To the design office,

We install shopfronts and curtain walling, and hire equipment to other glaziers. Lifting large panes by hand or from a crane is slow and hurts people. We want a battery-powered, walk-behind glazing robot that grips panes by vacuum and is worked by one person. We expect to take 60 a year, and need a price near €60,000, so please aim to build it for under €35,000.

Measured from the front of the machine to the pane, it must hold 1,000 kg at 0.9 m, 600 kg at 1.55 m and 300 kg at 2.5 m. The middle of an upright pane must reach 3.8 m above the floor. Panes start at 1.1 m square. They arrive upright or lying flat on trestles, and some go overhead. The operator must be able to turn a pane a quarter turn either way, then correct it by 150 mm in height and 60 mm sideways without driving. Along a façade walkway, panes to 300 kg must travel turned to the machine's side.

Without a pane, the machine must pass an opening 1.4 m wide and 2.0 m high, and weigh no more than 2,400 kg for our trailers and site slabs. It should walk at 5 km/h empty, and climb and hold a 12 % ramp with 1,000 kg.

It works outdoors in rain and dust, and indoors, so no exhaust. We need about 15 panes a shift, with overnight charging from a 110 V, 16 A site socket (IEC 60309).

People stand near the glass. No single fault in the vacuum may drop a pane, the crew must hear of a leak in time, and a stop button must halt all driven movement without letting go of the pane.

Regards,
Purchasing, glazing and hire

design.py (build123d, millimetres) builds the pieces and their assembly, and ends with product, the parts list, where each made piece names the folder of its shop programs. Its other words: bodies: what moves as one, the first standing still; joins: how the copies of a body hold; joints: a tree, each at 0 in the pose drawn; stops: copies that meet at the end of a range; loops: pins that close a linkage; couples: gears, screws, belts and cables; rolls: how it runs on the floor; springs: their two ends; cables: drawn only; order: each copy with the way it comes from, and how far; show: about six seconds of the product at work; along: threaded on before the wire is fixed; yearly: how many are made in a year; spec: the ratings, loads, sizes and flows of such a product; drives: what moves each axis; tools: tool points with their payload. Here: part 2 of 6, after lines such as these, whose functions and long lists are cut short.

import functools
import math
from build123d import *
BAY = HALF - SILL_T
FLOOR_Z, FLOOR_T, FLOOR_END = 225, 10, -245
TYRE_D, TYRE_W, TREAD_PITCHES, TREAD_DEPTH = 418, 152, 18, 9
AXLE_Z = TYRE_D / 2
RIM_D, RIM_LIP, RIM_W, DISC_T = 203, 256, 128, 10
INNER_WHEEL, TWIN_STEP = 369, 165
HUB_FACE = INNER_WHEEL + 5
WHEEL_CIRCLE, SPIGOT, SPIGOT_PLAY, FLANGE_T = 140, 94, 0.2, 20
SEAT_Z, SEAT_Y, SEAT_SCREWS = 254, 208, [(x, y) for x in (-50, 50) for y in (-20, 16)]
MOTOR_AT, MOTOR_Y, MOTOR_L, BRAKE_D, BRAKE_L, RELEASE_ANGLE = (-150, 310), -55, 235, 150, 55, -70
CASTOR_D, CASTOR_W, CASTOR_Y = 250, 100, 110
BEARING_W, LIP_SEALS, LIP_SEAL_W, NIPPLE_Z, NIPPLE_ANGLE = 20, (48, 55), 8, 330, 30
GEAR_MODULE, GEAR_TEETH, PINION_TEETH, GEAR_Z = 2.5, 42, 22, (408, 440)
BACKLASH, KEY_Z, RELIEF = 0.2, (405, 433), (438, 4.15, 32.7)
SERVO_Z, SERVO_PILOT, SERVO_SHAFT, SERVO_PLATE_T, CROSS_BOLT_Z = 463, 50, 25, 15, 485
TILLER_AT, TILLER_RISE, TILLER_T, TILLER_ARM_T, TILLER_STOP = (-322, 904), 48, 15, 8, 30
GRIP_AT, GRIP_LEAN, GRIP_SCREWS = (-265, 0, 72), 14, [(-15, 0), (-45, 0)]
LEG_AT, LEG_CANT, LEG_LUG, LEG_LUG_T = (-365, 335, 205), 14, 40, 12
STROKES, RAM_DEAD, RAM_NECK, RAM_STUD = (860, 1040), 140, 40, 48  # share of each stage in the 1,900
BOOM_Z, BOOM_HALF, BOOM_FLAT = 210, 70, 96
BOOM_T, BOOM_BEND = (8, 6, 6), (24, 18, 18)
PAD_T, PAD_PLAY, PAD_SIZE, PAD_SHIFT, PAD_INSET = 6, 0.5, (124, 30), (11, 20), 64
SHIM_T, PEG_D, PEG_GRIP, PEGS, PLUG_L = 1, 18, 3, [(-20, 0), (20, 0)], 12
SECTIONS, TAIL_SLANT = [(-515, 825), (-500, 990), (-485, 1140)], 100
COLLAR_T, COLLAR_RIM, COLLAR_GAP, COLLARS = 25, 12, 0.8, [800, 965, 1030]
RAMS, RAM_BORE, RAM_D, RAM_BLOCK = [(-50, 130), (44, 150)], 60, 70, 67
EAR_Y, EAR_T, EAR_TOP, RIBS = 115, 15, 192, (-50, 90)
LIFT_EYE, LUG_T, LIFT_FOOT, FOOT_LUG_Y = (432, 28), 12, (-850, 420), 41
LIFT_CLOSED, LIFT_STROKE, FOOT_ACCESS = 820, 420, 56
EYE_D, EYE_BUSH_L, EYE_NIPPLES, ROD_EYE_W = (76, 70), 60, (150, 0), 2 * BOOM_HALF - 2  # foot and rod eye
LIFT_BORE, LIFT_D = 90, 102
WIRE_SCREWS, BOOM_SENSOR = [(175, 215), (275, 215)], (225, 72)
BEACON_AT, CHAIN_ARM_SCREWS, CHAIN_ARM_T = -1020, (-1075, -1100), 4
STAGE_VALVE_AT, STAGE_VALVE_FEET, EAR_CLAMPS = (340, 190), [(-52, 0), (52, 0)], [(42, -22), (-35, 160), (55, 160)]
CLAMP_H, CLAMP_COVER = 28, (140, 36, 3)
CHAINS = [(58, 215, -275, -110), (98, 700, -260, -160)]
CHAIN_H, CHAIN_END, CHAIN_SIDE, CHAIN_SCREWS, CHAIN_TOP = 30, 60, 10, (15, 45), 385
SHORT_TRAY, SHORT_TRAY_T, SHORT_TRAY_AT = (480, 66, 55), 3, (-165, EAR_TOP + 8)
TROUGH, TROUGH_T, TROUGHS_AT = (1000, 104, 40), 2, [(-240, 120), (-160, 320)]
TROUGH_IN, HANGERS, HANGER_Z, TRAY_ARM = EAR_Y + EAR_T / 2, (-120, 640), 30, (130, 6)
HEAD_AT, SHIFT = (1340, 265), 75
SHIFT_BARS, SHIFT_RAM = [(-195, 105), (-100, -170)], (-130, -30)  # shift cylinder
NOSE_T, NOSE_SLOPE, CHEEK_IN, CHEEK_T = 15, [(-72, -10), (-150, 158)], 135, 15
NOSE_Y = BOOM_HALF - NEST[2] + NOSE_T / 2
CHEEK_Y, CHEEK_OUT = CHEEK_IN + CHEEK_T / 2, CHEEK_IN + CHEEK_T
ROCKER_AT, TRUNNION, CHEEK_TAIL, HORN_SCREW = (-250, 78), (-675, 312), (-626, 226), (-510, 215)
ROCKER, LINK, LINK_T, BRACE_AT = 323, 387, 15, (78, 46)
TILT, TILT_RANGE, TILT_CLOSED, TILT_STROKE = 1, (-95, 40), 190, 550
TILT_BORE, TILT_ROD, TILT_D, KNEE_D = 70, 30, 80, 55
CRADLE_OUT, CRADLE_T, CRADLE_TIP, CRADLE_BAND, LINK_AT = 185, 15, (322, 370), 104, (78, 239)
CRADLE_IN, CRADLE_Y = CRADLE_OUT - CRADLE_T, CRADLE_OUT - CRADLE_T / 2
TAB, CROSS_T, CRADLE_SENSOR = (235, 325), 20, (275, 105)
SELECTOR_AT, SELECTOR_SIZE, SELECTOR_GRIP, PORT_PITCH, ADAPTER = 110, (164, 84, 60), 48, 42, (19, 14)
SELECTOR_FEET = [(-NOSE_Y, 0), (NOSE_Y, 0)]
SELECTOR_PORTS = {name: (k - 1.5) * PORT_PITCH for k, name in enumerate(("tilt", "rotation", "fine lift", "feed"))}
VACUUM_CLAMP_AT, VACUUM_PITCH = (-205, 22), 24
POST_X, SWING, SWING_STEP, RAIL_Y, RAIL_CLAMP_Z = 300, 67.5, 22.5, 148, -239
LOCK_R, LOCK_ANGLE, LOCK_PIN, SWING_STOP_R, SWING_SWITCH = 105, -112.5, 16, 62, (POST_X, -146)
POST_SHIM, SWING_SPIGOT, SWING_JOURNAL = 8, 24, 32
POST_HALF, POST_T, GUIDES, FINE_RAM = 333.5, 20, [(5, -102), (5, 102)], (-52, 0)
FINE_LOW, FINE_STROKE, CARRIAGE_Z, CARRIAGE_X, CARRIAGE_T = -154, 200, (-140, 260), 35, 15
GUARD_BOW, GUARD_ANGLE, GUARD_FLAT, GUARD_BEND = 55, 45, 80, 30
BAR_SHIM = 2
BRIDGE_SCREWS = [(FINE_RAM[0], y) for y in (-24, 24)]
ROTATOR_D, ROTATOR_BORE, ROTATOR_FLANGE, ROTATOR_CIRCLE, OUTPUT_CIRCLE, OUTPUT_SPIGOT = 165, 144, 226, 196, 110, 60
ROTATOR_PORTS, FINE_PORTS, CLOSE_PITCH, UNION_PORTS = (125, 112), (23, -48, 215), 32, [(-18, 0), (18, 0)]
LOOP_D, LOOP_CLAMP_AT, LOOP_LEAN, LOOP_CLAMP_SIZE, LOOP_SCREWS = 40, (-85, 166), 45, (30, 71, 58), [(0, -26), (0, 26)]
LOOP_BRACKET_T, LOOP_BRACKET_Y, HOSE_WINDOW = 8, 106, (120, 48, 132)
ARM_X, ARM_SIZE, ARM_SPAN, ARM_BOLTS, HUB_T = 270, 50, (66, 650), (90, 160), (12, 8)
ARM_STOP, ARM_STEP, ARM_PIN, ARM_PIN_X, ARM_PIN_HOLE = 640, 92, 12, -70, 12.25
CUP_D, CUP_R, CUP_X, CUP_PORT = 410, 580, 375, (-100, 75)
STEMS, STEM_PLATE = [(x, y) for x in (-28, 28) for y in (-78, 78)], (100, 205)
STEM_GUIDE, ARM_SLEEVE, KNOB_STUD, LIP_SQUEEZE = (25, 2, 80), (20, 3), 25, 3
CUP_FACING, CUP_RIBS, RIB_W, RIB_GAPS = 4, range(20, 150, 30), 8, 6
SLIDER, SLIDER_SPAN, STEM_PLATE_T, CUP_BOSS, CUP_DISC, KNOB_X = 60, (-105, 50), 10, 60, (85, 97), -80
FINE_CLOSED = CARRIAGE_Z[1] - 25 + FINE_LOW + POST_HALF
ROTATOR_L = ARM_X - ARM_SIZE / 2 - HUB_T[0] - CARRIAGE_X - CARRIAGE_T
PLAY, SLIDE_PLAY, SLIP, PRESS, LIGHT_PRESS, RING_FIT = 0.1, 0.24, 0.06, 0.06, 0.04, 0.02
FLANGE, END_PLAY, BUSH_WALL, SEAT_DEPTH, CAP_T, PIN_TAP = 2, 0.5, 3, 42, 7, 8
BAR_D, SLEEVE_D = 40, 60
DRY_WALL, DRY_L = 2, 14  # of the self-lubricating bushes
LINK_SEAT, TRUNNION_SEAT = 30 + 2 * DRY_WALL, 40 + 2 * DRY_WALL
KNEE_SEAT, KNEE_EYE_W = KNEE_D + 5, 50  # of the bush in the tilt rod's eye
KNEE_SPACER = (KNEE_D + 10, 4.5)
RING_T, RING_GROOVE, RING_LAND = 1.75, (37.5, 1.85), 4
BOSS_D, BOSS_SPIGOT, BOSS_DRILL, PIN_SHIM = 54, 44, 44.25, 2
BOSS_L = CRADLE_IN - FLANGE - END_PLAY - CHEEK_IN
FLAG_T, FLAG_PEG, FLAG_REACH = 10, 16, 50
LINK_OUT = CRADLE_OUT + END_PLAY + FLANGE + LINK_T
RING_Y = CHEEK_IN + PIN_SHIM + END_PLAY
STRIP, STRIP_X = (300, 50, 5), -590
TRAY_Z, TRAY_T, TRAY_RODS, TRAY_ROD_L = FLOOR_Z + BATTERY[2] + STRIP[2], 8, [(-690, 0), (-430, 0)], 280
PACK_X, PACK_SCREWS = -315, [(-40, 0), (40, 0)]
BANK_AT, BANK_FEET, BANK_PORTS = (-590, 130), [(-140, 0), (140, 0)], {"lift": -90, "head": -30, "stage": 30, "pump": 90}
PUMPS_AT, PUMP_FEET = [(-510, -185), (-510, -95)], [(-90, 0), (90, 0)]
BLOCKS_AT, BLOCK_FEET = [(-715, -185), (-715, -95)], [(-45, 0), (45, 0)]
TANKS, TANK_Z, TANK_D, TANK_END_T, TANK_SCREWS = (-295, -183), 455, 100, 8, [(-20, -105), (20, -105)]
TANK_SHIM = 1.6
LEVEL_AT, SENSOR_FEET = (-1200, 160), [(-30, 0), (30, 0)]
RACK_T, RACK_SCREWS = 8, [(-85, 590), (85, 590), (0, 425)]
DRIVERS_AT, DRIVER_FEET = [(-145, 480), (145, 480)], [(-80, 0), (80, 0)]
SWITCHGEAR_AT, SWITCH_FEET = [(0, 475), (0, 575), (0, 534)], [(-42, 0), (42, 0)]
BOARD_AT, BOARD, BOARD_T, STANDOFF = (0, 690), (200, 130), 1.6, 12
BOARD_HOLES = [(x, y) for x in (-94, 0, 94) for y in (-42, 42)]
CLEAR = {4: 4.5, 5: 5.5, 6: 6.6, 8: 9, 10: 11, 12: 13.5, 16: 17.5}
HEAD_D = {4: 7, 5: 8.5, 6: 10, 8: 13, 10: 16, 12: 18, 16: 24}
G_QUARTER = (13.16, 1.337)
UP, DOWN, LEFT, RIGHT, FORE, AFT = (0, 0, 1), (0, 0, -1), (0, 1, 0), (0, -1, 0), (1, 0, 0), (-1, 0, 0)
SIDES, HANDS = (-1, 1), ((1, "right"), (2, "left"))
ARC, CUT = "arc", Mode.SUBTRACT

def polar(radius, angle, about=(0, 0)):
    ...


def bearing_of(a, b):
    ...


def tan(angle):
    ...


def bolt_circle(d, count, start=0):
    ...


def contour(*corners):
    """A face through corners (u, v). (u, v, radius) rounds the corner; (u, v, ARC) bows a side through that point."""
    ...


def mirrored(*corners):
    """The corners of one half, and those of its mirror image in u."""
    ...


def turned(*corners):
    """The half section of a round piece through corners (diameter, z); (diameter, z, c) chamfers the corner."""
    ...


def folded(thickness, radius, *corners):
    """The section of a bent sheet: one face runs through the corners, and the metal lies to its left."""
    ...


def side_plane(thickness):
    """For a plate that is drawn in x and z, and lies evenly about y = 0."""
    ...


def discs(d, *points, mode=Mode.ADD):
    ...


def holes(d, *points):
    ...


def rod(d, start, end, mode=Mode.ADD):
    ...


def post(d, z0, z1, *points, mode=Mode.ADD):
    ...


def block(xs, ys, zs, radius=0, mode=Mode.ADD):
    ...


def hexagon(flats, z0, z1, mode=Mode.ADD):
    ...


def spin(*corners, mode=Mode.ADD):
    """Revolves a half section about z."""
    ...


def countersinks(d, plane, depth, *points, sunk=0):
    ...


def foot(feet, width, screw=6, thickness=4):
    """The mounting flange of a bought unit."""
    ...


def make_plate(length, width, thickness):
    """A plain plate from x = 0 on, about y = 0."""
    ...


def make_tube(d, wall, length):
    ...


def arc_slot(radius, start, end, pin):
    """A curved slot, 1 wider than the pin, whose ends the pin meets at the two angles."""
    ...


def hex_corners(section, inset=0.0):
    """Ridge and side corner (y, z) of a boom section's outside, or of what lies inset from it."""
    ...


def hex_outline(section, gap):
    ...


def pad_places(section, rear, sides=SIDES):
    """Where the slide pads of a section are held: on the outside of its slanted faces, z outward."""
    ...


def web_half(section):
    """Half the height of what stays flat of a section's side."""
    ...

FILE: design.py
def make_boom_half(section, side):
    """The edges of two halves form a V at each ridge, which is welded right through on a copper backing bar."""
    (start, end), wall, web = SECTIONS[section], BOOM_T[section], web_half(section)
    ridge, corner = hex_corners(section, wall)
    with BuildPart() as part:
        with BuildSketch(Plane.YZ.offset(start)):
            add(folded(wall, BOOM_BEND[section], ridge, corner, (corner[0], -corner[1]), (0, -ridge[1])))
        extrude(amount=end - start)
        extrude(Plane.XZ * contour((start, web), (start + TAIL_SLANT, -web), (start + TAIL_SLANT, -120), (start, -120)), 80, both=True, mode=CUT)
        for rear, d in [(False, PEG_D)] * (section < 2) + [(True, PEG_D + 0.25)] * (section > 0):
            with Locations(*(place * Pos(peg) for place in pad_places(section, rear, [1]) for peg in PEGS)):
                Hole(d / 2, wall)
        if side < 0:
            mirror(about=Plane.XZ, mode=Mode.REPLACE)
    return part.part


def make_boom_tail():
    ridge, corner = hex_corners(0)
    web = web_half(0)
    with BuildPart() as part:
        with BuildSketch(side_plane(2 * BOOM_HALF)):
            add(folded(3, 3, (TAIL_SLANT, -ridge[1]), (TAIL_SLANT, -web - 0.5), (0, web - 0.5), (0, ridge[1])))
        extrude(amount=2 * BOOM_HALF)
        extrude(Plane.YZ * contour(*mirrored((*ridge, 10), corner, (corner[0], -corner[1]), (0, -ridge[1], 10))), 200, both=True, mode=Mode.INTERSECT)
    return part.part


def make_collar(section):
    """It hangs on the upper faces of its section, and the weld bridges the gap to the others."""
    ridge, corner = hex_corners(section, -COLLAR_RIM)
    (y0, z0), (y1, z1) = RAMS
    crown = [[(corner[0], -corner[1], 20), (*corner, 20), (0, ridge[1], 10), (y0 + 24, z0 + 38, 30), (-corner[0], z0 + 38, 30)],
             [(corner[0], -corner[1], 20), (*corner, 20), (y1 + 36, corner[1] + 30, 30), (y1 + 36, z1 + 40, 34),
              (y0 - 36, z0 + 34, 34), (y0 - 36, corner[1] + 25, 30), (-corner[0], corner[1] - 5, 30)],
             [(y1 + 22, 7 - corner[1], 20), (y1 + 22, z1 + 24, 22), (y1 - 22, z1 + 24, 22), (-corner[0], corner[1] + 20, 20)]][section]
    with BuildPart() as part:
        with BuildSketch(Plane.YZ):
            add(contour((-corner[0], -corner[1], 20), (0, -ridge[1], 20), *crown))
            add(Pos(0, -COLLAR_GAP) * hex_outline(section, COLLAR_GAP), mode=CUT)
            if section < 2:
                holes(42.5, RAMS[section])
            if section > 0:
                holes(CLEAR[16], RAMS[section - 1])
        extrude(amount=COLLAR_T)
    return part.part


def make_slide_pad():
    """Its back lies at z = 0, and both ends are bevelled to lead in."""
    length, width = PAD_SIZE
    with BuildPart() as part:
        with BuildSketch(side_plane(width)):
            add(contour(*mirrored((length / 2, 0), (length / 2 - PAD_T, PAD_T))))
        extrude(amount=width)
        post(PEG_D + 0.25, 0, PAD_T, *PEGS, mode=CUT)
    return part.part


def make_pad_shim():
    with BuildPart() as part:
        with BuildSketch():
            RectangleRounded(*PAD_SIZE, 3)
            holes(PEG_D + 0.5, *PEGS)
        extrude(amount=SHIM_T)
    return part.part


def make_pad_peg():
    with BuildPart() as part:
        post(PEG_D, -BOOM_T[1], SHIM_T + PEG_GRIP)
    return part.part


def make_boom_ear():
    with BuildPart() as part:
        with BuildSketch(side_plane(EAR_T)):
            add(contour((-78, EAR_TOP), (-62, -60, 58), (56, -60, 58), (130, EAR_TOP)))
            holes(40, (0, 0))
            holes(6, *EAR_CLAMPS)
        extrude(amount=EAR_T)
    return part.part


def make_clamp_cover():
    length, width, thickness = CLAMP_COVER
    span = EAR_CLAMPS[2][0] - EAR_CLAMPS[1][0]
    with BuildPart() as part:
        with BuildSketch():
            with Locations((span / 2, 0)):
                RectangleRounded(length, width, 4)
            holes(CLEAR[6], (0, 0), (span, 0))
        extrude(amount=thickness)
    return part.part


def make_saddle_rib():
    with BuildPart() as part:
        with BuildSketch(Plane.YZ):
            add(contour(*mirrored((EAR_Y - EAR_T / 2, 72 - BOOM_Z), (EAR_Y - EAR_T / 2, EAR_TOP - BOOM_Z))))
            add(hex_outline(0, 0.1), mode=CUT)
        extrude(amount=EAR_T)
    return part.part


def make_saddle_lid():
    return make_plate(208, EAR_Y + EAR_T / 2 - BOOM_HALF, 8)


def make_lift_lug():
    with BuildPart() as part:
        with BuildSketch(side_plane(LUG_T)):
            add(contour((132, 36, 10), polar(46, -100, LIFT_EYE), (*polar(46, 0, LIFT_EYE), ARC), polar(46, 65, LIFT_EYE), (378, 105, 40), (352, 264, 35), (132, 264, 10)))
            holes(40, LIFT_EYE)
            holes(6, *WIRE_SCREWS, *((BOOM_SENSOR[0] + x, BOOM_SENSOR[1]) for x, _ in SENSOR_FEET), *((STAGE_VALVE_AT[0], STAGE_VALVE_AT[1] + z) for z, _ in STAGE_VALVE_FEET))
        extrude(amount=LUG_T)
    return part.part


def chain_holes(starts, y, z):
    """For the screws of chain ends that start there, in a wall at y."""
    for x in (start + u for start in starts for u in CHAIN_SCREWS):
        rod(CLEAR[6], (x, y - 5, z), (x, y + 5, z), CUT)


def make_short_hose_tray():
    (length, width, height), inner = SHORT_TRAY, -BOOM_HALF - LUG_T
    with BuildPart() as part:
        with BuildSketch(Plane.YZ):
            add(folded(SHORT_TRAY_T, 3, (inner - width, height), (inner - width, 0), (inner, 0), (inner, height)))
        extrude(amount=length)
        chain_holes([CHAINS[0][1] - SHORT_TRAY_AT[0]], inner - width, SHORT_TRAY_T + CHAIN_H / 2)
    return part.part


def make_chain_arm():
    """From the beacon's stud on the second stage's valve block, over the first stage and down to the moving end of the right chain."""
    start = CHAINS[0][3] - COLLARS[1] - BEACON_AT
    y, z = SHORT_TRAY_T - BOOM_HALF - LUG_T - SHORT_TRAY[1] - RAMS[1][0], CHAIN_TOP - BOOM_Z - RAMS[1][1] - RAM_BLOCK
    with BuildPart() as part:
        with BuildSketch(Plane.YZ.offset(-92)):
            add(folded(CHAIN_ARM_T, 4, (y, z - CHAIN_H / 2), (y, 0), (30, 0)))
        extrude(amount=122)
        chain_holes([start], y, z)
        post(CLEAR[8], 0, CHAIN_ARM_T, mode=CUT)
        post(CLEAR[6], 0, CHAIN_ARM_T, *((x - BEACON_AT, 0) for x in CHAIN_ARM_SCREWS), mode=CUT)
    return part.part


def make_long_hose_tray():
    length, width, height = TROUGH
    with BuildPart() as part:
        with BuildSketch(Plane.YZ):
            add(folded(TROUGH_T, 2, (0, height), (0, 0), (width, 0), (width, height)))
        extrude(amount=length)
        chain_holes([0, length - CHAIN_END], width, TROUGH_T + CHAIN_H / 2)
    return part.part


def make_tray_bracket():
    return make_plate(60, TROUGH_IN - BOOM_HALF - LUG_T, 6)


def make_hose_hanger():
    top = TROUGHS_AT[0][1] - HANGER_Z
    with BuildPart() as part:
        with BuildSketch(Plane.YZ):
            add(contour((24, top), (-24, top), (-35, 0), (0, -35, ARC), (35, 0)))
            holes(54, (0, 0))
        extrude(amount=4)
    return part.part


def make_tray_arm():
    (height, t), x, y = TRAY_ARM, COLLARS[2], RAMS[1][0] + 22
    with BuildPart() as part:
        with BuildSketch():
            add(folded(t, 14, (x - 330, TROUGH_IN - t), (x - 75, TROUGH_IN - t), (x - 12, y), (x + COLLAR_T + 12, y)))
        extrude(amount=height)
    return part.part


# Side shift and tilt

def selector_seat():
    """On the slope of the nose: x to the left, y up the slope, z outward."""
    slope = bearing_of(*NOSE_SLOPE)
    (x, z), (u, w) = polar(SELECTOR_AT, slope, NOSE_SLOPE[0]), polar(1, slope - 90)
    return Plane((x, 0, z), LEFT, (u, 0, w)).location


def make_nose_plate():
    with BuildPart() as part:
        with BuildSketch(side_plane(NOSE_T)):
            add(contour((-272, 40, 8), (-272, -60, 20), (-205, -140, 60), (-140, -209, 55), (-34, -209, 50), (*NOSE_SLOPE[0], 100), (*NOSE_SLOPE[1], 40), (-240, 158, 35), (-240, 40, 10)))
            holes(SLEEVE_D + 0.2, *SHIFT_BARS)
            holes(51, SHIFT_RAM)
            holes(6, VACUUM_CLAMP_AT)
            holes(8, *(polar(40, 45 + 90 * k, SHIFT_RAM) for k in range(4)))
        extrude(amount=NOSE_T)
        with Locations(selector_seat()):
            Hole(3, 18)
    return part.part


def make_cheek(side):
    with BuildPart() as part:
        with BuildSketch(side_plane(CHEEK_T)):
            add(contour(polar(38, 100, CHEEK_TAIL), (*polar(38, 180, CHEEK_TAIL), ARC), polar(38, 265, CHEEK_TAIL), (-491, 166, ARC), (-355, 116), (-285, 38, 50), (-180, 16, 25),
                        (-135, -218, 42), (-48, -218, 42), polar(58, -28), (*polar(58, 30), ARC), polar(58, 80), (-70, 72, 40), (-130, 162, 35), (-225, 180, 80), (-287, 212), (-470, 262, ARC)))
            holes(40, *SHIFT_BARS)
            holes(30, CHEEK_TAIL)
            holes(BOSS_SPIGOT + 0.3, ROCKER_AT)
            holes(SLEEVE_D + 0.2, (0, 0))
            holes(16, HORN_SCREW)
            if side > 0:
                holes(CLEAR[10], SHIFT_RAM)
        extrude(amount=CHEEK_T)
    return part.part


def make_trunnion_plate():
    with BuildPart() as part:
        with BuildSketch(side_plane(CHEEK_T)):
            add(contour(polar(40, 45, TRUNNION), (*polar(40, 130, TRUNNION), ARC), polar(40, 210, TRUNNION), (-648, 190, 34), (-480, 180, 25), (-480, 250, 25), (-570, 256, 40)))
            holes(TRUNNION_SEAT, TRUNNION)
            holes(30, CHEEK_TAIL)
            holes(16.5, HORN_SCREW)
        extrude(amount=CHEEK_T)
    return part.part


def bowed(length, bow, width):
    """A curved bar from the origin along u."""
    r, lean = width / 2, 2 * math.degrees(math.atan2(bow, length / 2))
    return contour(polar(r, 90 + lean), (length / 2, bow + r, ARC), polar(r, 90 - lean, (length, 0)), polar(-r, 90 - lean, (length, 0)), (length / 2, bow - r, ARC), polar(-r, 90 + lean))


def make_rocker():
    with BuildPart() as part:
        with BuildSketch(side_plane(LINK_T)):
            add(bowed(ROCKER, 48, 58))
            discs(72, (0, 0), (ROCKER, 0))
            holes(LINK_SEAT, (0, 0), (ROCKER, 0))
        extrude(amount=LINK_T)
    return part.part


def make_tilt_link():
    second = (LINK - 60, 30)
    with BuildPart() as part:
        with BuildSketch(side_plane(LINK_T)):
            add(bowed(LINK, 58, 58))
            discs(72, (0, 0), (LINK, 0), second)
            discs(68, BRACE_AT)
            holes(LINK_SEAT, (0, 0), (LINK, 0))
            holes(30, second)
            holes(CLEAR[10], *((BRACE_AT[0] + x, BRACE_AT[1]) for x in (-13, 13)))
        extrude(amount=LINK_T)
    return part.part


def make_link_brace():
    half = LINK_OUT - LINK_T
    with BuildPart() as part:
        Box(50, 2 * half, 20)
        for side in SIDES:
            for x in (-13, 13):
                rod(10, (x, side * half, 0), (x, side * (half - 24), 0), CUT)
    return part.part


def make_cradle_plate():
    (x, z), r = CRADLE_TIP, CRADLE_BAND / 2
    with BuildPart() as part:
        with BuildSketch(side_plane(CRADLE_T)):
            add(contour((x, z + r), (-60, z + r, 360), (-60, -z - r, 360), (x, -z - r), (x + r, -z, ARC), (x, r - z), (44, r - z, 256), (44, z - r, 256), (x, z - r), (x + r, z, ARC)))
            discs(128, (0, 0))
            discs(96, LINK_AT)
            holes(40, (0, 0))
            holes(BOSS_DRILL, LINK_AT)
            with Locations((sum(TAB) / 2, z), (sum(TAB) / 2, -z)):
                Rectangle(TAB[1] - TAB[0] + 0.6, CROSS_T + 0.6, mode=CUT)
        extrude(amount=CRADLE_T)
    return part.part


def make_cross_plate(upper):
    edge = [(215, CRADLE_IN), (TAB[0], CRADLE_IN), (TAB[0], CRADLE_OUT - 4), (TAB[1], CRADLE_OUT - 4), (TAB[1], CRADLE_IN), (368, CRADLE_IN)]
    with BuildPart() as part:
        with BuildSketch(Plane.XY.offset(-CROSS_T / 2)):
            add(contour(*edge, *((x, -y) for x, y in edge[::-1])))
            holes(LINK_SEAT, (POST_X, 0))
            if upper:
                holes(LOCK_PIN + 8, polar(LOCK_R, LOCK_ANGLE, (POST_X, 0)))
                holes(12, SWING_SWITCH)
                holes(6, *((CRADLE_SENSOR[0] + x, CRADLE_SENSOR[1]) for x, _ in SENSOR_FEET))
            else:
                holes(16, polar(SWING_STOP_R, 45, (POST_X, 0)))
        extrude(amount=CROSS_T)
    return part.part


# Head post and cup frame

def make_post_plate(upper):
    with BuildPart() as part:
        with BuildSketch(Plane.XY.offset(-POST_T / 2)):
            back = [(-25, LOCK_R + 20)] if upper else [(-84, 45, 30), (-25, 128, 20)]
            edge = [*back, (-25, RAIL_Y + 10), (35, RAIL_Y + 10), (35, 120, 20), (84, 45, 30)]
            add(contour(*edge, *((x, -y, *r) for x, y, *r in edge[::-1]), *[(-LOCK_R - 22, 0, ARC)] * upper))
            holes(SWING_SPIGOT, (0, 0))
            if upper:
                holes(LOCK_PIN + 0.5, *(polar(LOCK_R, LOCK_ANGLE - k * SWING_STEP) for k in range(5)))
            else:
                add(arc_slot(SWING_STOP_R, -45, 45, 16), mode=CUT)
        extrude(amount=POST_T)
        outside = Plane((0, 0, POST_T / 2 * (1 if upper else -1)), FORE, UP if upper else DOWN)
        countersinks(12, outside, POST_T, *GUIDES, *[FINE_RAM] * (not upper))
    return part.part


def make_box_tube(width, height, wall, start, end):
    """Along x."""
    with BuildPart() as part:
        with BuildSketch(Plane.YZ.offset(start)):
            RectangleRounded(width, height, 2 * wall)
            RectangleRounded(width - 2 * wall, height - 2 * wall, wall, mode=CUT)
        extrude(amount=end - start)
    return part.part


def make_post_rail():
    with BuildPart() as part:
        add(make_box_tube(20, 60, 3, -POST_HALF, POST_HALF))
        post(6, 0, 35, (RAIL_CLAMP_Z, 0), mode=CUT)  # for a hose clamp, and the vent for welding
    return part.part


def make_guide_bar():
    """It goes between the welded post plates with room to spare."""
    low, high = -POST_HALF, POST_HALF - BAR_SHIM
    with BuildPart() as part:
        spin((0, low + 32), (12, low + 32), (12, low), (BAR_D - SLIDE_PLAY, low), (BAR_D - SLIDE_PLAY, high), (12, high), (12, high - 32), (0, high - 32))
    return part.part


def guard_corners():
    half = [(0, -RAIL_Y - 15), (0, -GUARD_FLAT / 2 - GUARD_BOW / tan(GUARD_ANGLE)), (-GUARD_BOW, -GUARD_FLAT / 2)]
    return [*half, *((x, -y) for x, y in half[::-1])]


def make_hose_guard():
    """From rail to rail, round the fine lift cylinder."""
    with BuildPart() as part:
        with BuildLine() as path:
            FilletPolyline(*guard_corners(), radius=GUARD_BEND)
        with BuildSketch(Plane(path.wire() @ 0, z_dir=path.wire() % 0)):
            Circle(6)
            Circle(4.5, mode=CUT)
        sweep(path=path.wire())
    return part.part


def make_carriage_plate():
    with BuildPart() as part:
        with BuildSketch(Plane.YZ):
            add(contour(*mirrored((80, -ROTATOR_FLANGE / 2, 10), (120, CARRIAGE_Z[0] + 45, 10), (120, CARRIAGE_Z[1] - 45, 10), (60, CARRIAGE_Z[1], 10))))
            with Locations((0, HOSE_WINDOW[2])):
                RectangleRounded(*HOSE_WINDOW[:2], 16, mode=CUT)
            holes(12, *bolt_circle(ROTATOR_CIRCLE, 6))
        extrude(amount=CARRIAGE_T)
    return part.part


def make_loop_bracket():
    """Stands out behind the left sleeve of the carriage, and carries the clamp of the hose loop."""
    root, z = GUIDES[1][0] - math.sqrt((SLEEVE_D / 2) ** 2 - (LOOP_BRACKET_Y - GUIDES[1][1]) ** 2), LOOP_CLAMP_AT[1]
    corner = lambda u, v: polar(v, LOOP_LEAN, polar(u, LOOP_LEAN - 90, LOOP_CLAMP_AT))
    with BuildPart() as part:
        with BuildSketch(side_plane(LOOP_BRACKET_T)):
            add(contour((root, z - 25), (root, z + 35), (*corner(-15, 37), 6), (*corner(-15, -37), 6), (*corner(15, -37), 6)))
            holes(CLEAR[6], *(corner(*p) for p in LOOP_SCREWS))
        extrude(amount=LOOP_BRACKET_T)
    return part.part


def make_ram_bridge():
    with BuildPart() as part:
        with BuildSketch():
            add(contour((CARRIAGE_X, 50), (FINE_RAM[0], 50), (FINE_RAM[0] - 50, 0, ARC), (FINE_RAM[0], -50), (CARRIAGE_X, -50)))
            holes(CLEAR[10], *BRIDGE_SCREWS)
        extrude(amount=25)
    return part.part


def make_hub_plate(rear):
    with BuildPart() as part:
        with BuildSketch():
            add(contour(*((*polar(v, 90 * k + 90, polar(u, 90 * k)), r) for k in range(4) for u, v, r in ((190, -30, 12), (190, 30, 12), (50, 50, 60)))))
            holes(12 if rear else CLEAR[12], *(p for r in ARM_BOLTS for p in bolt_circle(2 * r, 4)))
            if rear:
                holes(CLEAR[12], *bolt_circle(OUTPUT_CIRCLE, 10))
                holes(OUTPUT_SPIGOT + 0.5, (0, 0))
            else:
                holes(92, (0, 0))
                holes(6, *bolt_circle(130, 2, 45))
        extrude(amount=HUB_T[0] if rear else HUB_T[1])
    return part.part


def make_cup_arm():
    with BuildPart() as part:
        add(make_box_tube(ARM_SIZE, ARM_SIZE, 4, *ARM_SPAN))
        post(ARM_SLEEVE[0], -30, 30, *((r, 0) for r in ARM_BOLTS), mode=CUT)
        post(ARM_PIN_HOLE, -30, 30, *((CUP_R + ARM_PIN_X - ARM_STEP * k, 0) for k in range(3)), mode=CUT)
        rod(6, (ARM_STOP, 0, 0), (ARM_STOP, 30, 0), CUT)
    return part.part


def make_slider():
    with BuildPart() as part:
        add(make_box_tube(SLIDER, SLIDER, 4, *SLIDER_SPAN))
        rod(14, (KNOB_X, 0, 0), (KNOB_X, -35, 0), CUT)
        post(ARM_PIN_HOLE, -35, 35, (ARM_PIN_X, 0), mode=CUT)
    return part.part


def make_slider_boss():
    with BuildPart() as part:
        spin((12, 0), (24, 0), (24, 14, 1), (12, 14, 0.5))
    return part.part


def make_stem_plate():
    with BuildPart() as part:
        with BuildSketch():
            RectangleRounded(*STEM_PLATE, 20)
            holes(STEM_GUIDE[0] + 0.2, *STEMS)
            holes(12, (0, 0))
        extrude(amount=STEM_PLATE_T)
    return part.part


def make_stem_guide():
    return make_tube(*STEM_GUIDE)


def make_arm_sleeve():
    return make_tube(*ARM_SLEEVE, ARM_SIZE)


def make_cup_disc():
    back, face = CUP_DISC
    with BuildPart() as part:
        spin((0, CUP_BOSS), (200, CUP_BOSS, 1), (200, back - 6), (212, back), (318, back, 1), (318, face, 1), (0, face))
        post(16, CUP_BOSS, CUP_BOSS + 28, *STEMS, mode=CUT)
        post(G_QUARTER[0], back, face, CUP_PORT, mode=CUT)
    return part.part


def make_cup_seal():
    """A lip round a rubber facing. The glass lies on its ring ribs, and the air leaves through their gaps."""
    (back, face), glass, r = CUP_DISC, CUP_X - ARM_X, CUP_D / 2
    lip, floor = glass + LIP_SQUEEZE, face + CUP_FACING
    with BuildPart() as ribs:
        with BuildSketch(Plane.XZ):
            with Locations(*((rib, 0) for rib in CUP_RIBS)):
                add(contour(*mirrored((RIB_W / 2 + 1, floor), (RIB_W / 2, glass))))
        revolve(axis=Axis.Z)
        for k in range(RIB_GAPS // 2):
            extrude(Rot(0, 0, 360 * k / RIB_GAPS) * (Plane.XZ * contour(*mirrored((2, floor), (3, glass)))), r, both=True, mode=CUT)
    with BuildPart() as part:
        with BuildSketch(Plane.XZ):
            add(contour((150, back), (150, back - 5), (180, back - 5, 6), (186, face - 1, 10), (r, lip - 4), (r, lip), (r - 10, lip), (178, floor, 8), (0, floor),
                        (0, face), (158, face), (159, face - 1), (159, back + 1), (158, back)))
        revolve(axis=Axis.Z)
        add(ribs.part)
        post(16, face, floor, CUP_PORT, mode=CUT)
    return part.part


# Pins, bushes and their tubes

def make_shift_bar():
    half = [(0, CHEEK_OUT - 22), (PIN_TAP, CHEEK_OUT - 22), (PIN_TAP, CHEEK_OUT, 0.5), (BAR_D - SLIDE_PLAY, CHEEK_OUT, 1)]
    with BuildPart() as part:
        spin(*half, *((u, -z, *c) for u, z, *c in half[::-1]))
    return part.part


def make_pin(length):
    """That long between its cap and its flag."""
    tip, end = -length / 2, length / 2 + FLAG_T
    with BuildPart() as part:
        spin((0, tip + 22), (PIN_TAP, tip + 22), (PIN_TAP, tip, 0.5), (40 - PLAY, tip, 2), (40 - PLAY, end, 3), (0, end))
    return part.part


def make_pin_flag():
    fork, end = FLAG_PEG / 2 + 0.5, FLAG_REACH + FLAG_PEG / 2
    half = [(0, 30), (end, 20, 4), (end, fork), (FLAG_REACH - fork - 1, fork)]
    with BuildPart() as part:
        with BuildSketch():
            add(contour(*half, *((x, -y, *r) for x, y, *r in half[::-1]), (-30, 0, ARC)))
            holes(40.2, (0, 0))
        extrude(amount=FLAG_T)
    return part.part


def make_flag_peg():
    with BuildPart() as part:
        post(FLAG_PEG, 0, FLAG_T + 2)
    return part.part


@functools.cache
def make_headed_pin(length):
    with BuildPart() as part:
        spin((0, -6), (42, -6, 1), (42, 0), (30 - PLAY, 0), (30 - PLAY, length, 1), (PIN_TAP, length, 0.5), (PIN_TAP, length - 22), (0, length - 22))
    return part.part


@functools.cache
def make_boss_pin():
    """Pressed into its boss up to the head; a rocker or link runs on the rest."""
    end = BOSS_L + FLANGE + LINK_T + PIN_SHIM + 2 * END_PLAY
    with BuildPart() as part:
        spin((0, -6), (42, -6, 1), (42, 0), (30 + PRESS, 0), (30 + PRESS, BOSS_L - 1), (30 - PLAY, BOSS_L), (30 - PLAY, end, 1),
             (PIN_TAP, end, 0.5), (PIN_TAP, end - 22), (0, end - 22))
    return part.part


def make_horn_pin():
    return make_headed_pin(2 * CHEEK_T)


def make_swing_pin():
    """Its cap draws the shoulder at z = 0 onto the post plate; the journal is long enough for any shim."""
    tip = POST_T - 2
    with BuildPart() as part:
        spin((0, -SWING_JOURNAL), (30 - PLAY, -SWING_JOURNAL, 1), (30 - PLAY, 0, 0.5), (SWING_SPIGOT - SLIP, 0), (SWING_SPIGOT - SLIP, tip, 1),
             (PIN_TAP, tip, 0.5), (PIN_TAP, tip - 20), (0, tip - 20))
    return part.part


def make_leg_pin():
    return make_headed_pin(2 * (LEG_LUG + LEG_LUG_T) + END_PLAY)


def make_knee_shaft():
    end, shoulder = LINK_OUT + END_PLAY + PIN_SHIM, CRADLE_OUT - LINK_T
    half = [(0, end - 22), (PIN_TAP, end - 22), (PIN_TAP, end, 0.5), (30 - PLAY, end, 1), (30 - PLAY, CRADLE_OUT), (LINK_SEAT + LIGHT_PRESS, CRADLE_OUT, 0.8),
            (LINK_SEAT + LIGHT_PRESS, shoulder), (KNEE_D - PLAY, shoulder, 1)]
    with BuildPart() as part:
        spin(*half, *((d, -z, *c) for d, z, *c in half[::-1]))
    return part.part


def make_knee_spacer():
    return make_tube(*KNEE_SPACER, CRADLE_OUT - LINK_T - 26)


def make_pivot_boss(stock=0):
    """Its spigot goes through the plate and its collar is welded all round; then the bore loses its stock."""
    with BuildPart() as part:
        spin((30 - stock, 0, 0.5 + stock / 2), (BOSS_SPIGOT, 0, 0.5), (BOSS_SPIGOT, CHEEK_T), (BOSS_D, CHEEK_T), (BOSS_D, BOSS_L, 1), (30 - stock, BOSS_L, 0.5 + stock / 2))
    return part.part


@functools.cache
def make_pin_cap(d):
    with BuildPart() as part:
        spin((0, 0), (d, 0, 0.5), (d, CAP_T, 1), (0, CAP_T))
        countersinks(PIN_TAP, Plane.XY.offset(CAP_T), CAP_T, (0, 0))
    return part.part


def make_main_bush():
    seat = 40 + 2 * BUSH_WALL + PRESS
    with BuildPart() as part:
        spin((40, -FLANGE, 0.5), (58, -FLANGE), (58, 0), (seat, 0), (seat, 40, 0.8), (40, 40, 0.5))
    return part.part


def make_dry_bush(d):
    seat, flange = d + 2 * DRY_WALL + LIGHT_PRESS, {30: 42, 40: 53}[d]
    with BuildPart() as part:
        spin((d, -FLANGE, 1), (flange, -FLANGE), (flange, 0), (seat, 0), (seat, DRY_L, 0.8), (d, DRY_L, 0.3))
    return part.part


@functools.cache
def make_seated_tube(d, length, stock=0):
    """A tube with a seat for a main bush in each end, that much small."""
    seat, floor = 40 + 2 * BUSH_WALL - stock, length / 2 - SEAT_DEPTH
    half = [(44, floor), (seat, floor), (seat, length / 2, 0.5 + stock / 2), (d, length / 2, 1)]
    with BuildPart() as part:
        spin(*half, *((u, -z, *c) for u, z, *c in half[::-1]))
    return part.part


def make_bush_tube(d, length):
    with BuildPart() as part:
        add(make_seated_tube(d, length))
        rod(6, (0, 0, 0), (d, 0, 0), CUT)  # grease nipple
    return part.part

# Under the covers

def make_equipment_tray():
    with BuildPart() as part:
        with BuildSketch():
            add(contour((-790, -240, 10), (-400, -240, 10), (-400, 240, 10), (-790, 240, 10), (-790, 62, 10), (-720, 62, 20), (-720, -62, 20), (-790, -62, 10)))
            holes(CLEAR[10], *TRAY_RODS)
            holes(6, *((x + u, y) for places, feet in (([BANK_AT], BANK_FEET), (PUMPS_AT, PUMP_FEET), (BLOCKS_AT, BLOCK_FEET)) for x, y in places for u, _ in feet))
        extrude(amount=TRAY_T)
    return part.part


def make_tray_post():
    return make_tube(25, 6, TRAY_Z - FLOOR_Z)


def make_battery_strip():
    length, width, thickness = STRIP
    with BuildPart() as part:
        block((-length / 2, length / 2), (-width / 2, width / 2), (-thickness - 1, 0))
    return part.part


def make_vacuum_tank():
    with BuildPart() as part:
        add(make_tube(TANK_D, 3, 2 * (BAY - TANK_END_T) - TANK_SHIM))
        rod(10, (0, 0, 150), (0, -60, 150), CUT)
    return part.part


def make_tank_end():
    with BuildPart() as part:
        with BuildSketch(side_plane(TANK_END_T)):
            add(contour((-55, 0), (0, 55, ARC), (55, 0), (36, -120, 10), (-36, -120, 10)))
            holes(8, *TANK_SCREWS)
        extrude(amount=TANK_END_T)
    return part.part


def make_tank_nipple():
    return make_tube(10, 1.5, 28)


def make_electrics_plate():
    with BuildPart() as part:
        with BuildSketch():
            add(contour(*mirrored((238, 410, 8), (238, 555, 8), (108, 555, 8), (108, 760, 8))))
            holes(CLEAR[8], *RACK_SCREWS)
            holes(6, *((x + u, y) for places, feet in ((DRIVERS_AT, DRIVER_FEET), (SWITCHGEAR_AT, SWITCH_FEET)) for x, y in places for u, _ in feet))
            holes(4, *((BOARD_AT[0] + u, BOARD_AT[1] + v) for u, v in BOARD_HOLES))
        extrude(amount=RACK_T)
    return part.part


def make_control_board():
    with BuildPart() as part:
        with BuildSketch():
            Rectangle(*BOARD)
            holes(4.3, *BOARD_HOLES)
        extrude(amount=BOARD_T)
    return part.part


# Bought: running gear

def make_tyre():
    r, w, step = TYRE_D / 2, TYRE_W / 2, 360 / TREAD_PITCHES
    with BuildPart() as groove:
        with BuildSketch(Plane.YZ.offset(r - TREAD_DEPTH)):
            add(contour((-5, w), (-4, 34), (-36.5, 16), (-36.5, 6), (0, 26), (33, 8), (14, -2), (17, -8), (40, 4), (40, 14), (4, 34), (5, w)))
        extrude(amount=2 * TREAD_DEPTH)
        block((r - 26, r), (-5, 5), (w - 9, w + 1))
    with BuildPart() as part:
        with BuildSketch(Plane.XZ):
            wall = [(RIM_D / 2, RIM_W / 2 - 5), (RIM_LIP / 2, RIM_W / 2 - 5), (RIM_LIP / 2 + 4, w - 5, 6), (165, w, 120), (r - 2, w - 4, 16)]
            add(contour(*wall, (r, 0, 600), *((u, -v, *c) for u, v, *c in wall[::-1])))
        revolve(axis=Axis.Z)
        for flip in (0, 180):
            add([Rot(0, 0, step * (k + flip / 360)) * Rot(flip, 0, 0) * groove.part for k in range(TREAD_PITCHES)], mode=CUT)
    return part.part


def make_rim():
    w, face = RIM_W / 2, HUB_FACE - INNER_WHEEL
    with BuildPart() as part:
        with BuildSketch(Plane.XZ):
            lip = [(RIM_D / 2 - 5, w, 14), (RIM_LIP / 2, w, 3), (RIM_LIP / 2, w - 5), (RIM_D / 2, w - 5)]
            add(contour((SPIGOT / 2, face), (SPIGOT / 2, face + DISC_T), (RIM_D / 2 - 5, face + DISC_T, 4), *lip, *((u, -v, *c) for u, v, *c in lip[::-1]), (RIM_D / 2 - 5, face, 4)))
        revolve(axis=Axis.Z)
        post(CLEAR[16], 0, 20, *bolt_circle(WHEEL_CIRCLE, 5), mode=CUT)
        post(28, 0, 20, *bolt_circle(WHEEL_CIRCLE, 5, 36), mode=CUT)
    return part.part


def make_axle_case():
    motor = (MOTOR_AT[0], MOTOR_AT[1] - AXLE_Z)
    lean = bearing_of((0, 0), motor)
    with BuildPart() as part:
        for grow, y, width in ((0, -MOTOR_Y, 100), (12, 40 - MOTOR_Y, 20)):
            with BuildSketch(Plane.XZ.offset(y)):
                add(contour(polar(105 + grow, lean + 80), (*polar(105 + grow, lean + 180), ARC), polar(105 + grow, lean - 80),
                            polar(74 + grow, lean - 80, motor), (*polar(74 + grow, lean, motor), ARC), polar(74 + grow, lean + 80, motor)))
            extrude(amount=width)
        rod(110, (0, -165, 0), (0, MOTOR_Y + 18, 0))
        rod(70, (0, 36 - HUB_FACE, 0), (0, HUB_FACE - 36, 0))
        for side in SIDES:
            rod(110, (0, side * 285, 0), (0, side * (HUB_FACE - 26), 0))
            block((-66, 66), (side * (SEAT_Y - 2) - 34, side * (SEAT_Y - 2) + 34), (25, SEAT_Z - AXLE_Z))
            post(CLEAR[12], 25, 50, *((x, side * (SEAT_Y + y)) for x, y in SEAT_SCREWS), mode=CUT)
            rod(45.1, (0, side * 120, 0), (0, side * HUB_FACE, 0), CUT)
            rod(85.1, (0, side * 304.9, 0), (0, side * 335.1, 0), CUT)
    return part.part


def make_half_shaft():
    with BuildPart() as part:
        spin((0, 121), (45, 121), (45, 305), (85, 305), (85, 335), (45, 335), (45, HUB_FACE - 24), (176, HUB_FACE - 24, 2), (176, HUB_FACE, 1),
             (SPIGOT - 0.2, HUB_FACE), (SPIGOT - 0.2, HUB_FACE + 14, 2), (0, HUB_FACE + 14))
        post(16, HUB_FACE - 24, HUB_FACE, *bolt_circle(WHEEL_CIRCLE, 5), mode=CUT)
    return part.part


def make_traction_motor():
    with BuildPart() as part:
        spin((0, 0), (144, 0), (144, 14), (156, 14, 2), (156, 190), (160, 190), (160, 225), (150, 225), (150, MOTOR_L, 4), (0, MOTOR_L))
        for z in (145, 180):
            rod(14, (0, 0, z), (0, -92, z))
    return part.part


def make_parking_brake():
    with BuildPart() as part:
        spin((0, 0), (BRAKE_D, 0), (BRAKE_D, 8), (BRAKE_D - 16, 8), (BRAKE_D - 16, 18), (BRAKE_D, 18), (BRAKE_D, BRAKE_L, 3), (0, BRAKE_L))
        for d, start, end in ((10, 60, 150), (20, 150, 175)):  # hand release
            rod(d, (*polar(start, RELEASE_ANGLE), BRAKE_L - 12), (*polar(end, RELEASE_ANGLE), BRAKE_L - 12))
    return part.part


def make_rear_wheel():
    w = CASTOR_W / 2
    half = [(64, w - 19), (72 - RING_FIT, w - 19), (72 - RING_FIT, w - 2, 0.5), (96, w - 2, 2), (104, w - 22), (176, w - 22), (184, w), (200, w)]
    with BuildPart() as part:
        spin(*half, *((d, -z, *c) for d, z, *c in half[::-1]))
    return part.part


def make_rear_tyre():
    with BuildPart() as part:
        with BuildSketch(Plane.XZ):
            add(contour((100, -CASTOR_W / 2), (CASTOR_D / 2, -CASTOR_W / 2, 12), (CASTOR_D / 2, CASTOR_W / 2, 12), (100, CASTOR_W / 2)))
        revolve(axis=Axis.Z)
    return part.part


@functools.cache
def make_bearing_ring(bore, outside, width, inner):
    """The inner ring carries the rolling elements."""
    middle, gap = (bore + outside) / 2, 0.0 if inner else 0.05
    land, race, back = middle + (-6 if inner else 6), middle + 10 + 2 * gap, bore if inner else outside
    with BuildPart() as part:
        spin((back, 0, 1), (land, 0), (land, 3 - gap), (race, 3 - gap), (race, width - 3 + gap), (land, width - 3 + gap), (land, width), (back, width, 1))
    return part.part


def make_lip_seal(shaft):
    with BuildPart() as part:
        spin((80, 0, 0.5), (80, LIP_SEAL_W, 0.5), (76, LIP_SEAL_W), (76, 2), (shaft + 6, 2), (shaft + 6, 7), (shaft, 6), (shaft, 5), (shaft + 2, 0))
    return part.part


def make_key():
    with BuildPart() as part:
        with BuildSketch(Plane.YZ):
            SlotOverall(KEY_Z[1] - KEY_Z[0], 12, rotation=90)
        extrude(amount=8)
    return part.part


@functools.cache
def make_slotted_nut(d, outside, height):
    with BuildPart() as part:
        spin((d, 0), (outside, 0), (outside, height, 2), (d, height))
        with PolarLocations(outside / 2, 4, 45):
            Box(5, 6, 3 * height, mode=CUT)
    return part.part


def make_steering_servo():
    with BuildPart() as part:
        spin((0, -4), (SERVO_PILOT - SLIP, -4, 0.5), (SERVO_PILOT - SLIP, 0), (72, 0), (72, 95), (66, 95), (66, 100), (76, 100, 2), (76, 215, 3), (56, 215), (56, 245, 3), (0, 245))
        block((-35, 35), (-35, 35), (0, 14))
        post(6, 0, 14, *bolt_circle(76, 4, 45), mode=CUT)
        spin((0, -4), (SERVO_SHAFT + 0.1, -4), (SERVO_SHAFT + 0.1, 4.9), (40.1, 4.9), (40.1, 25.1), (0, 25.1), mode=CUT)
    return part.part


def make_servo_shaft():
    with BuildPart() as part:
        spin((0, GEAR_Z[0] - SERVO_Z), (SERVO_SHAFT - 0.04, GEAR_Z[0] - SERVO_Z, 0.5), (SERVO_SHAFT - 0.04, 5), (40, 5), (40, 25), (0, 25))
        block((0, 15.5), (-3.98, 3.98), (GEAR_Z[0] - SERVO_Z + 3, -12))
    return part.part


def make_tiller_head():
    rows = [(-56, 56, 56), (-95, 100, 76), (-150, 128, 88), (-220, 120, 80), (-262, 96, 56)]
    with BuildPart() as part:
        loft([Plane.YZ.offset(x) * contour(*mirrored((w / 2, -h / 2, 18), (w / 2, h / 2, 18))) for x, w, h in rows])
        block((-62, -4), (-26, 26), (-27, 27), 4)
        for side in SIDES:
            with BuildLine() as loop:
                FilletPolyline((-100, side * 20), (-135, side * 195), (-225, side * 195), (-225, side * 20), radius=36)
            sweep(Face(Wire.make_circle(15, Plane(loop.wire() @ 0, z_dir=loop.wire() % 0))), loop.wire())
        block((-61, 0), (-TILLER_T / 2, TILLER_T / 2), (-22, 21), mode=CUT)
        for x, z in GRIP_SCREWS:
            rod(CLEAR[8], (x, -30, z), (x, 0, z), CUT)
            rod(8, (x, 0, z), (x, 30, z), CUT)
        for side in SIDES:
            rod(76, (-225, side * 56, 0), (-225, side * 84, 0), CUT)
            rod(30, (-225, side * 50, 0), (-225, side * 90, 0))
    return part.part


def make_throttle():
    with BuildPart() as part:
        with BuildSketch(side_plane(26)):
            add(contour((-24, -24, 20), (24, -24, 20), (30, 30, 10), (-24, 26, 20)))
            holes(30, (0, 0))
        extrude(amount=26)
    return part.part


def make_belly_button():
    with BuildPart() as part:
        block((-16, 0), (-40, 40), (-22, 22), 7)
    return part.part


@functools.cache
def make_plunger_body(pin, thread, stroke):
    bore, room = pin + 0.1, pin + 4.1
    with BuildPart() as part:
        post(pin + 8, -thread, 38)
        hexagon({12: 24, 16: 27}[pin], 0, 10)
        spin((0, -thread), (bore, -thread), (bore, 10), (room, 10), (room, 16 + stroke), (bore, 16 + stroke), (bore, 38), (0, 38), mode=CUT)
    return part.part


@functools.cache
def make_plunger_pin(pin, reach):
    with BuildPart() as part:
        spin((0, -reach), (pin, -reach, 1), (pin, 10), (pin + 4, 10), (pin + 4, 16), (pin, 16), (pin, 39), (20, 39), (20, 48), (34, 52), (34, 60, 3), (0, 60))
    return part.part


# Bought: hydraulics. Each cylinder lies along z

def ram_room(bore, rod_d, start, end, mouth):
    spin((0, start), (bore, start), (bore, end), (rod_d + 0.1, end), (rod_d + 0.1, mouth), (0, mouth), mode=CUT)


def piston_rod(bore, rod_d, start, end):
    spin((0, start), (bore - 0.1, start), (bore - 0.1, start + 40), (rod_d, start + 40), (rod_d, end), (0, end))


def ram_eye(outside, bore, width, nipple=None):
    rod(outside, (0, -width / 2, 0), (0, width / 2, 0))
    rod(bore, (0, -width, 0), (0, width, 0), CUT)
    if nipple:
        rod(6, (0, 0, 0), nipple.position, CUT)


def eye_nipple(k):
    """Where the grease nipple stands on the lift cylinder's foot (0) or rod eye (1)."""
    return Rot(0, 90 - EYE_NIPPLES[k], 0) * Pos(0, 0, EYE_D[k] / 2)


def adapters(z, direction, *points):
    post(ADAPTER[0], z, z + direction * ADAPTER[1], *points)


def make_eye_bush():
    seat = TRUNNION_SEAT + LIGHT_PRESS
    with BuildPart() as part:
        spin((40, 0, 0.3), (seat, 0, 0.8), (seat, EYE_BUSH_L, 0.8), (40, EYE_BUSH_L, 0.3))
        rod(8, (0, 0, EYE_BUSH_L / 2), (seat, 0, EYE_BUSH_L / 2), CUT)  # grease hole
    return part.part


def make_lift_barrel():
    r = LIFT_D / 2
    with BuildPart() as part:
        spin((0, 25), (54, 25), (54, 95), (0, 95))
        spin((0, 85), (LIFT_D, 85, 6), (LIFT_D, 495), (LIFT_D + 6, 495, 2), (LIFT_D + 6, 578, 4), (0, 578))
        ram_eye(EYE_D[0], TRUNNION_SEAT, EYE_BUSH_L, eye_nipple(0))
        block((-22, 22), (r - 9, r + 19), (150, 230), 3)  # load-holding valve with pressure sensor
        rod(10, (r + 10, 0, 215), (r + 10, 0, 520))
        for z in (215, 520):
            rod(18, (r - 5, 0, z), (r + 17, 0, z))
        ram_room(LIFT_BORE, 45, 100, 140 + LIFT_STROKE, 578)
    return part.part


def make_lift_rod():
    with BuildPart() as part:
        piston_rod(LIFT_BORE, 45, 100 - LIFT_CLOSED, -25)
        ram_eye(EYE_D[1], TRUNNION_SEAT, ROD_EYE_W, eye_nipple(1))
    return part.part


def make_stage_barrel(stage):
    base, pipe = -STROKES[stage] - RAM_DEAD, -RAM_D / 2 - 8
    with BuildPart() as part:
        spin((0, base), (RAM_D, base, 3), (RAM_D, 0), (42, 0), (42, RAM_NECK, 1), (0, RAM_NECK))
        block((-RAM_BLOCK, -24), (-22, 22), (base + 15, BEACON_AT + 30 if stage else base + 115), 3)  # load-holding valve
        rod(10, (pipe, 0, base + 110), (pipe, 0, -40))
        rod(20, (-25, 0, -40), (pipe - 8, 0, -40))
        block((pipe - 7, -30), (-9, 9), (base / 2 - 98, base / 2 - 82))  # pipe clip
        for d, z in [(8, BEACON_AT), *((6, z) for z in CHAIN_ARM_SCREWS)] * stage:
            rod(d, (-RAM_BLOCK, 0, z), (16 - RAM_BLOCK, 0, z), CUT)
        ram_room(RAM_BORE, 30, -85 - STROKES[stage], -45, RAM_NECK)
    return part.part


def make_stage_rod(stage):
    with BuildPart() as part:
        piston_rod(RAM_BORE, 30, COLLARS[stage] - COLLARS[stage + 1] - 85 - STROKES[stage], 0)
        spin((0, 0), (16, 0), (16, RAM_STUD, 1), (0, RAM_STUD))
    return part.part


def make_knee_bush():
    seat = KNEE_SEAT + LIGHT_PRESS
    with BuildPart() as part:
        spin((KNEE_D, 0, 0.3), (seat, 0, 0.8), (seat, KNEE_EYE_W, 0.8), (KNEE_D, KNEE_EYE_W, 0.3))
    return part.part


def make_tilt_barrel():
    root, width = RING_GROOVE
    end = RING_Y + width + RING_LAND
    half = [(40 - PLAY, RING_Y), (root, RING_Y), (root, RING_Y + width), (40 - PLAY, RING_Y + width), (40 - PLAY, end, 1), (0, end)]
    with BuildPart() as part:
        spin((0, -512), (TILT_D, -512, 3), (TILT_D, -40), (104, -40, 4), (104, 40, 4), (TILT_D, 40), (TILT_D, 75), (90, 75, 2), (90, 135, 4), (0, 135))
        rod(55, (0, CHEEK_T + FLANGE + END_PLAY - CHEEK_IN, 0), (0, CHEEK_IN - CHEEK_T - FLANGE - END_PLAY, 0))
        revolve(turned(*half, *((d, -y, *c) for d, y, *c in half[::-1])), Axis.Y)
        block((-76, -30), (-24, 24), (45, 115), 3)  # load-holding valve
        rod(10, (-59, 0, 50), (-59, 0, -485))
        rod(18, (-30, 0, -485), (-67, 0, -485))
        ram_room(TILT_BORE, TILT_ROD, 60 - TILT_STROKE, 100, 135)
    return part.part


def make_tilt_rod():
    with BuildPart() as part:
        piston_rod(TILT_BORE, TILT_ROD, 60 - TILT_STROKE - TILT_CLOSED, -35)
        ram_eye(KNEE_D + 25, KNEE_SEAT, KNEE_EYE_W)
    return part.part


def make_shift_barrel():
    flange = -NOSE_Y - NOSE_T / 2
    with BuildPart() as part:
        spin((0, -86), (50, -86, 3), (50, 66, 2), (0, 66))
        with BuildSketch(Plane.XY.offset(flange)):
            RectangleRounded(76, 76, 10)
            holes(CLEAR[8], *bolt_circle(80, 4, 45))
        extrude(amount=-12)
        ram_room(40, 22, -70, SHIFT - 30, 66)
    return part.part


def make_shift_rod():
    with BuildPart() as part:
        piston_rod(40, 22, SHIFT / 2 - 70, CHEEK_IN)
        post(10, CHEEK_IN - 22, CHEEK_IN, mode=CUT)
    return part.part


def make_fine_barrel():
    x, y, z = FINE_PORTS
    with BuildPart() as part:
        spin((0, 0), (96, 0), (96, 40, 3), (50, 40), (50, 340), (58, 340, 2), (58, 375, 2), (0, 375))
        rod(10, (0, 36, 38), (0, 36, 325))
        rod(16, (0, 20, 325), (0, 44, 325))
        block((x - 32, x + 32), (y - 14, -18), (z, z + 60), 3)  # load-holding valve
        adapters(z, -1, *((x + side * CLOSE_PITCH / 2, y) for side in SIDES))
        post(10, 0, 22, *((0, y) for _, y in BRIDGE_SCREWS), mode=CUT)
        ram_room(40, 25, 100, 140 + FINE_STROKE, 375)
    return part.part


def make_fine_rod():
    end = FINE_CLOSED
    with BuildPart() as part:
        piston_rod(40, 25, 100, end)
        post(12, end - 26, end, mode=CUT)
    return part.part


def make_rotator_case():
    (y, z), room, neck = ROTATOR_PORTS, ROTATOR_BORE + 0.1, ROTATOR_BORE - 19.9
    with BuildPart() as part:
        spin((0, 0), (ROTATOR_FLANGE, 0), (ROTATOR_FLANGE, 16, 2), (ROTATOR_D, 16), (ROTATOR_D, 158, 4), (neck, 158), (neck, 140.1), (room, 140.1), (room, 19.9), (0, 19.9))
        post(CLEAR[12], 0, 16, *bolt_circle(ROTATOR_CIRCLE, 6), mode=CUT)
        block((-30, 30), (ROTATOR_D / 2 - 8, y + 30), (z, z + 38), 3)  # load-holding valve, and the inlets of the rotary union
        adapters(z, -1, *((i * CLOSE_PITCH / 2, y + k * CLOSE_PITCH / 2) for i in SIDES for k in SIDES))
    return part.part


def make_rotator_shaft():
    face, neck, flange = ROTATOR_L, ROTATOR_BORE - 20, OUTPUT_CIRCLE + 30
    with BuildPart() as part:
        spin((0, 20), (ROTATOR_BORE, 20), (ROTATOR_BORE, 140), (neck, 140), (neck, 159), (flange, 159), (flange, face, 1),
             (OUTPUT_SPIGOT, face), (OUTPUT_SPIGOT, face + 8, 1), (0, face + 8))
        post(12, face - 24, face, *bolt_circle(OUTPUT_CIRCLE, 10), mode=CUT)
        post(10, face + 8, face + 28, *(polar(x, 45) for x, _ in UNION_PORTS))  # outlets of the rotary union
    return part.part


def make_power_pack():
    with BuildPart() as part:
        block((-65, 65), (-35, 35), (0, 150), 3)
        rod(125, (0, -35, 75), (0, -225, 75))
        block((-68, 68), (30, 235), (6, 152), 18)
        post(28, 130, 285, (-52, 190))  # the filler neck stands clear behind the vacuum tanks
        post(40, 285, 303, (-52, 190))
        post(22, 120, 165, (-73, -15), (-73, 15))
        post(12, 130, 150, (-15, -190), (-15, -150))
        post(10, 0, 22, *PACK_SCREWS, mode=CUT)
    return part.part


def make_valve_bank():
    with BuildPart() as part:
        foot(BANK_FEET, 70)
        block((-126, 126), (-35, 35), (4, 74), 2)
        for x in BANK_PORTS.values():
            rod(40, (x, 35, 36), (x, 88, 36))
            post(24, 74, 98, (x, -16), (x, 16))
        block((-110, 110), (55, 80), (54, 68), 2)  # plug rail
    return part.part


def make_head_valve():
    (length, width, height), half = SELECTOR_SIZE, PORT_PITCH / 2
    with BuildPart() as part:
        block((-length / 2, length / 2), (-width / 2, width / 2), (0, height), 2)
        for x in SELECTOR_PORTS.values():
            rod(34, (x, width / 2, 24), (x, width / 2 + 50, 24))  # coil
            adapters(height, 1, (x, -half), (x, half))
        for x in (-half, half):  # ports of the side shift
            rod(ADAPTER[0], (x, -width / 2, 20), (x, -width / 2 - ADAPTER[1], 20))
        post(CLEAR[6], 0, height, *SELECTOR_FEET, mode=CUT)
        post(HEAD_D[6] + 1, SELECTOR_GRIP, height, *SELECTOR_FEET, mode=CUT)
    return part.part
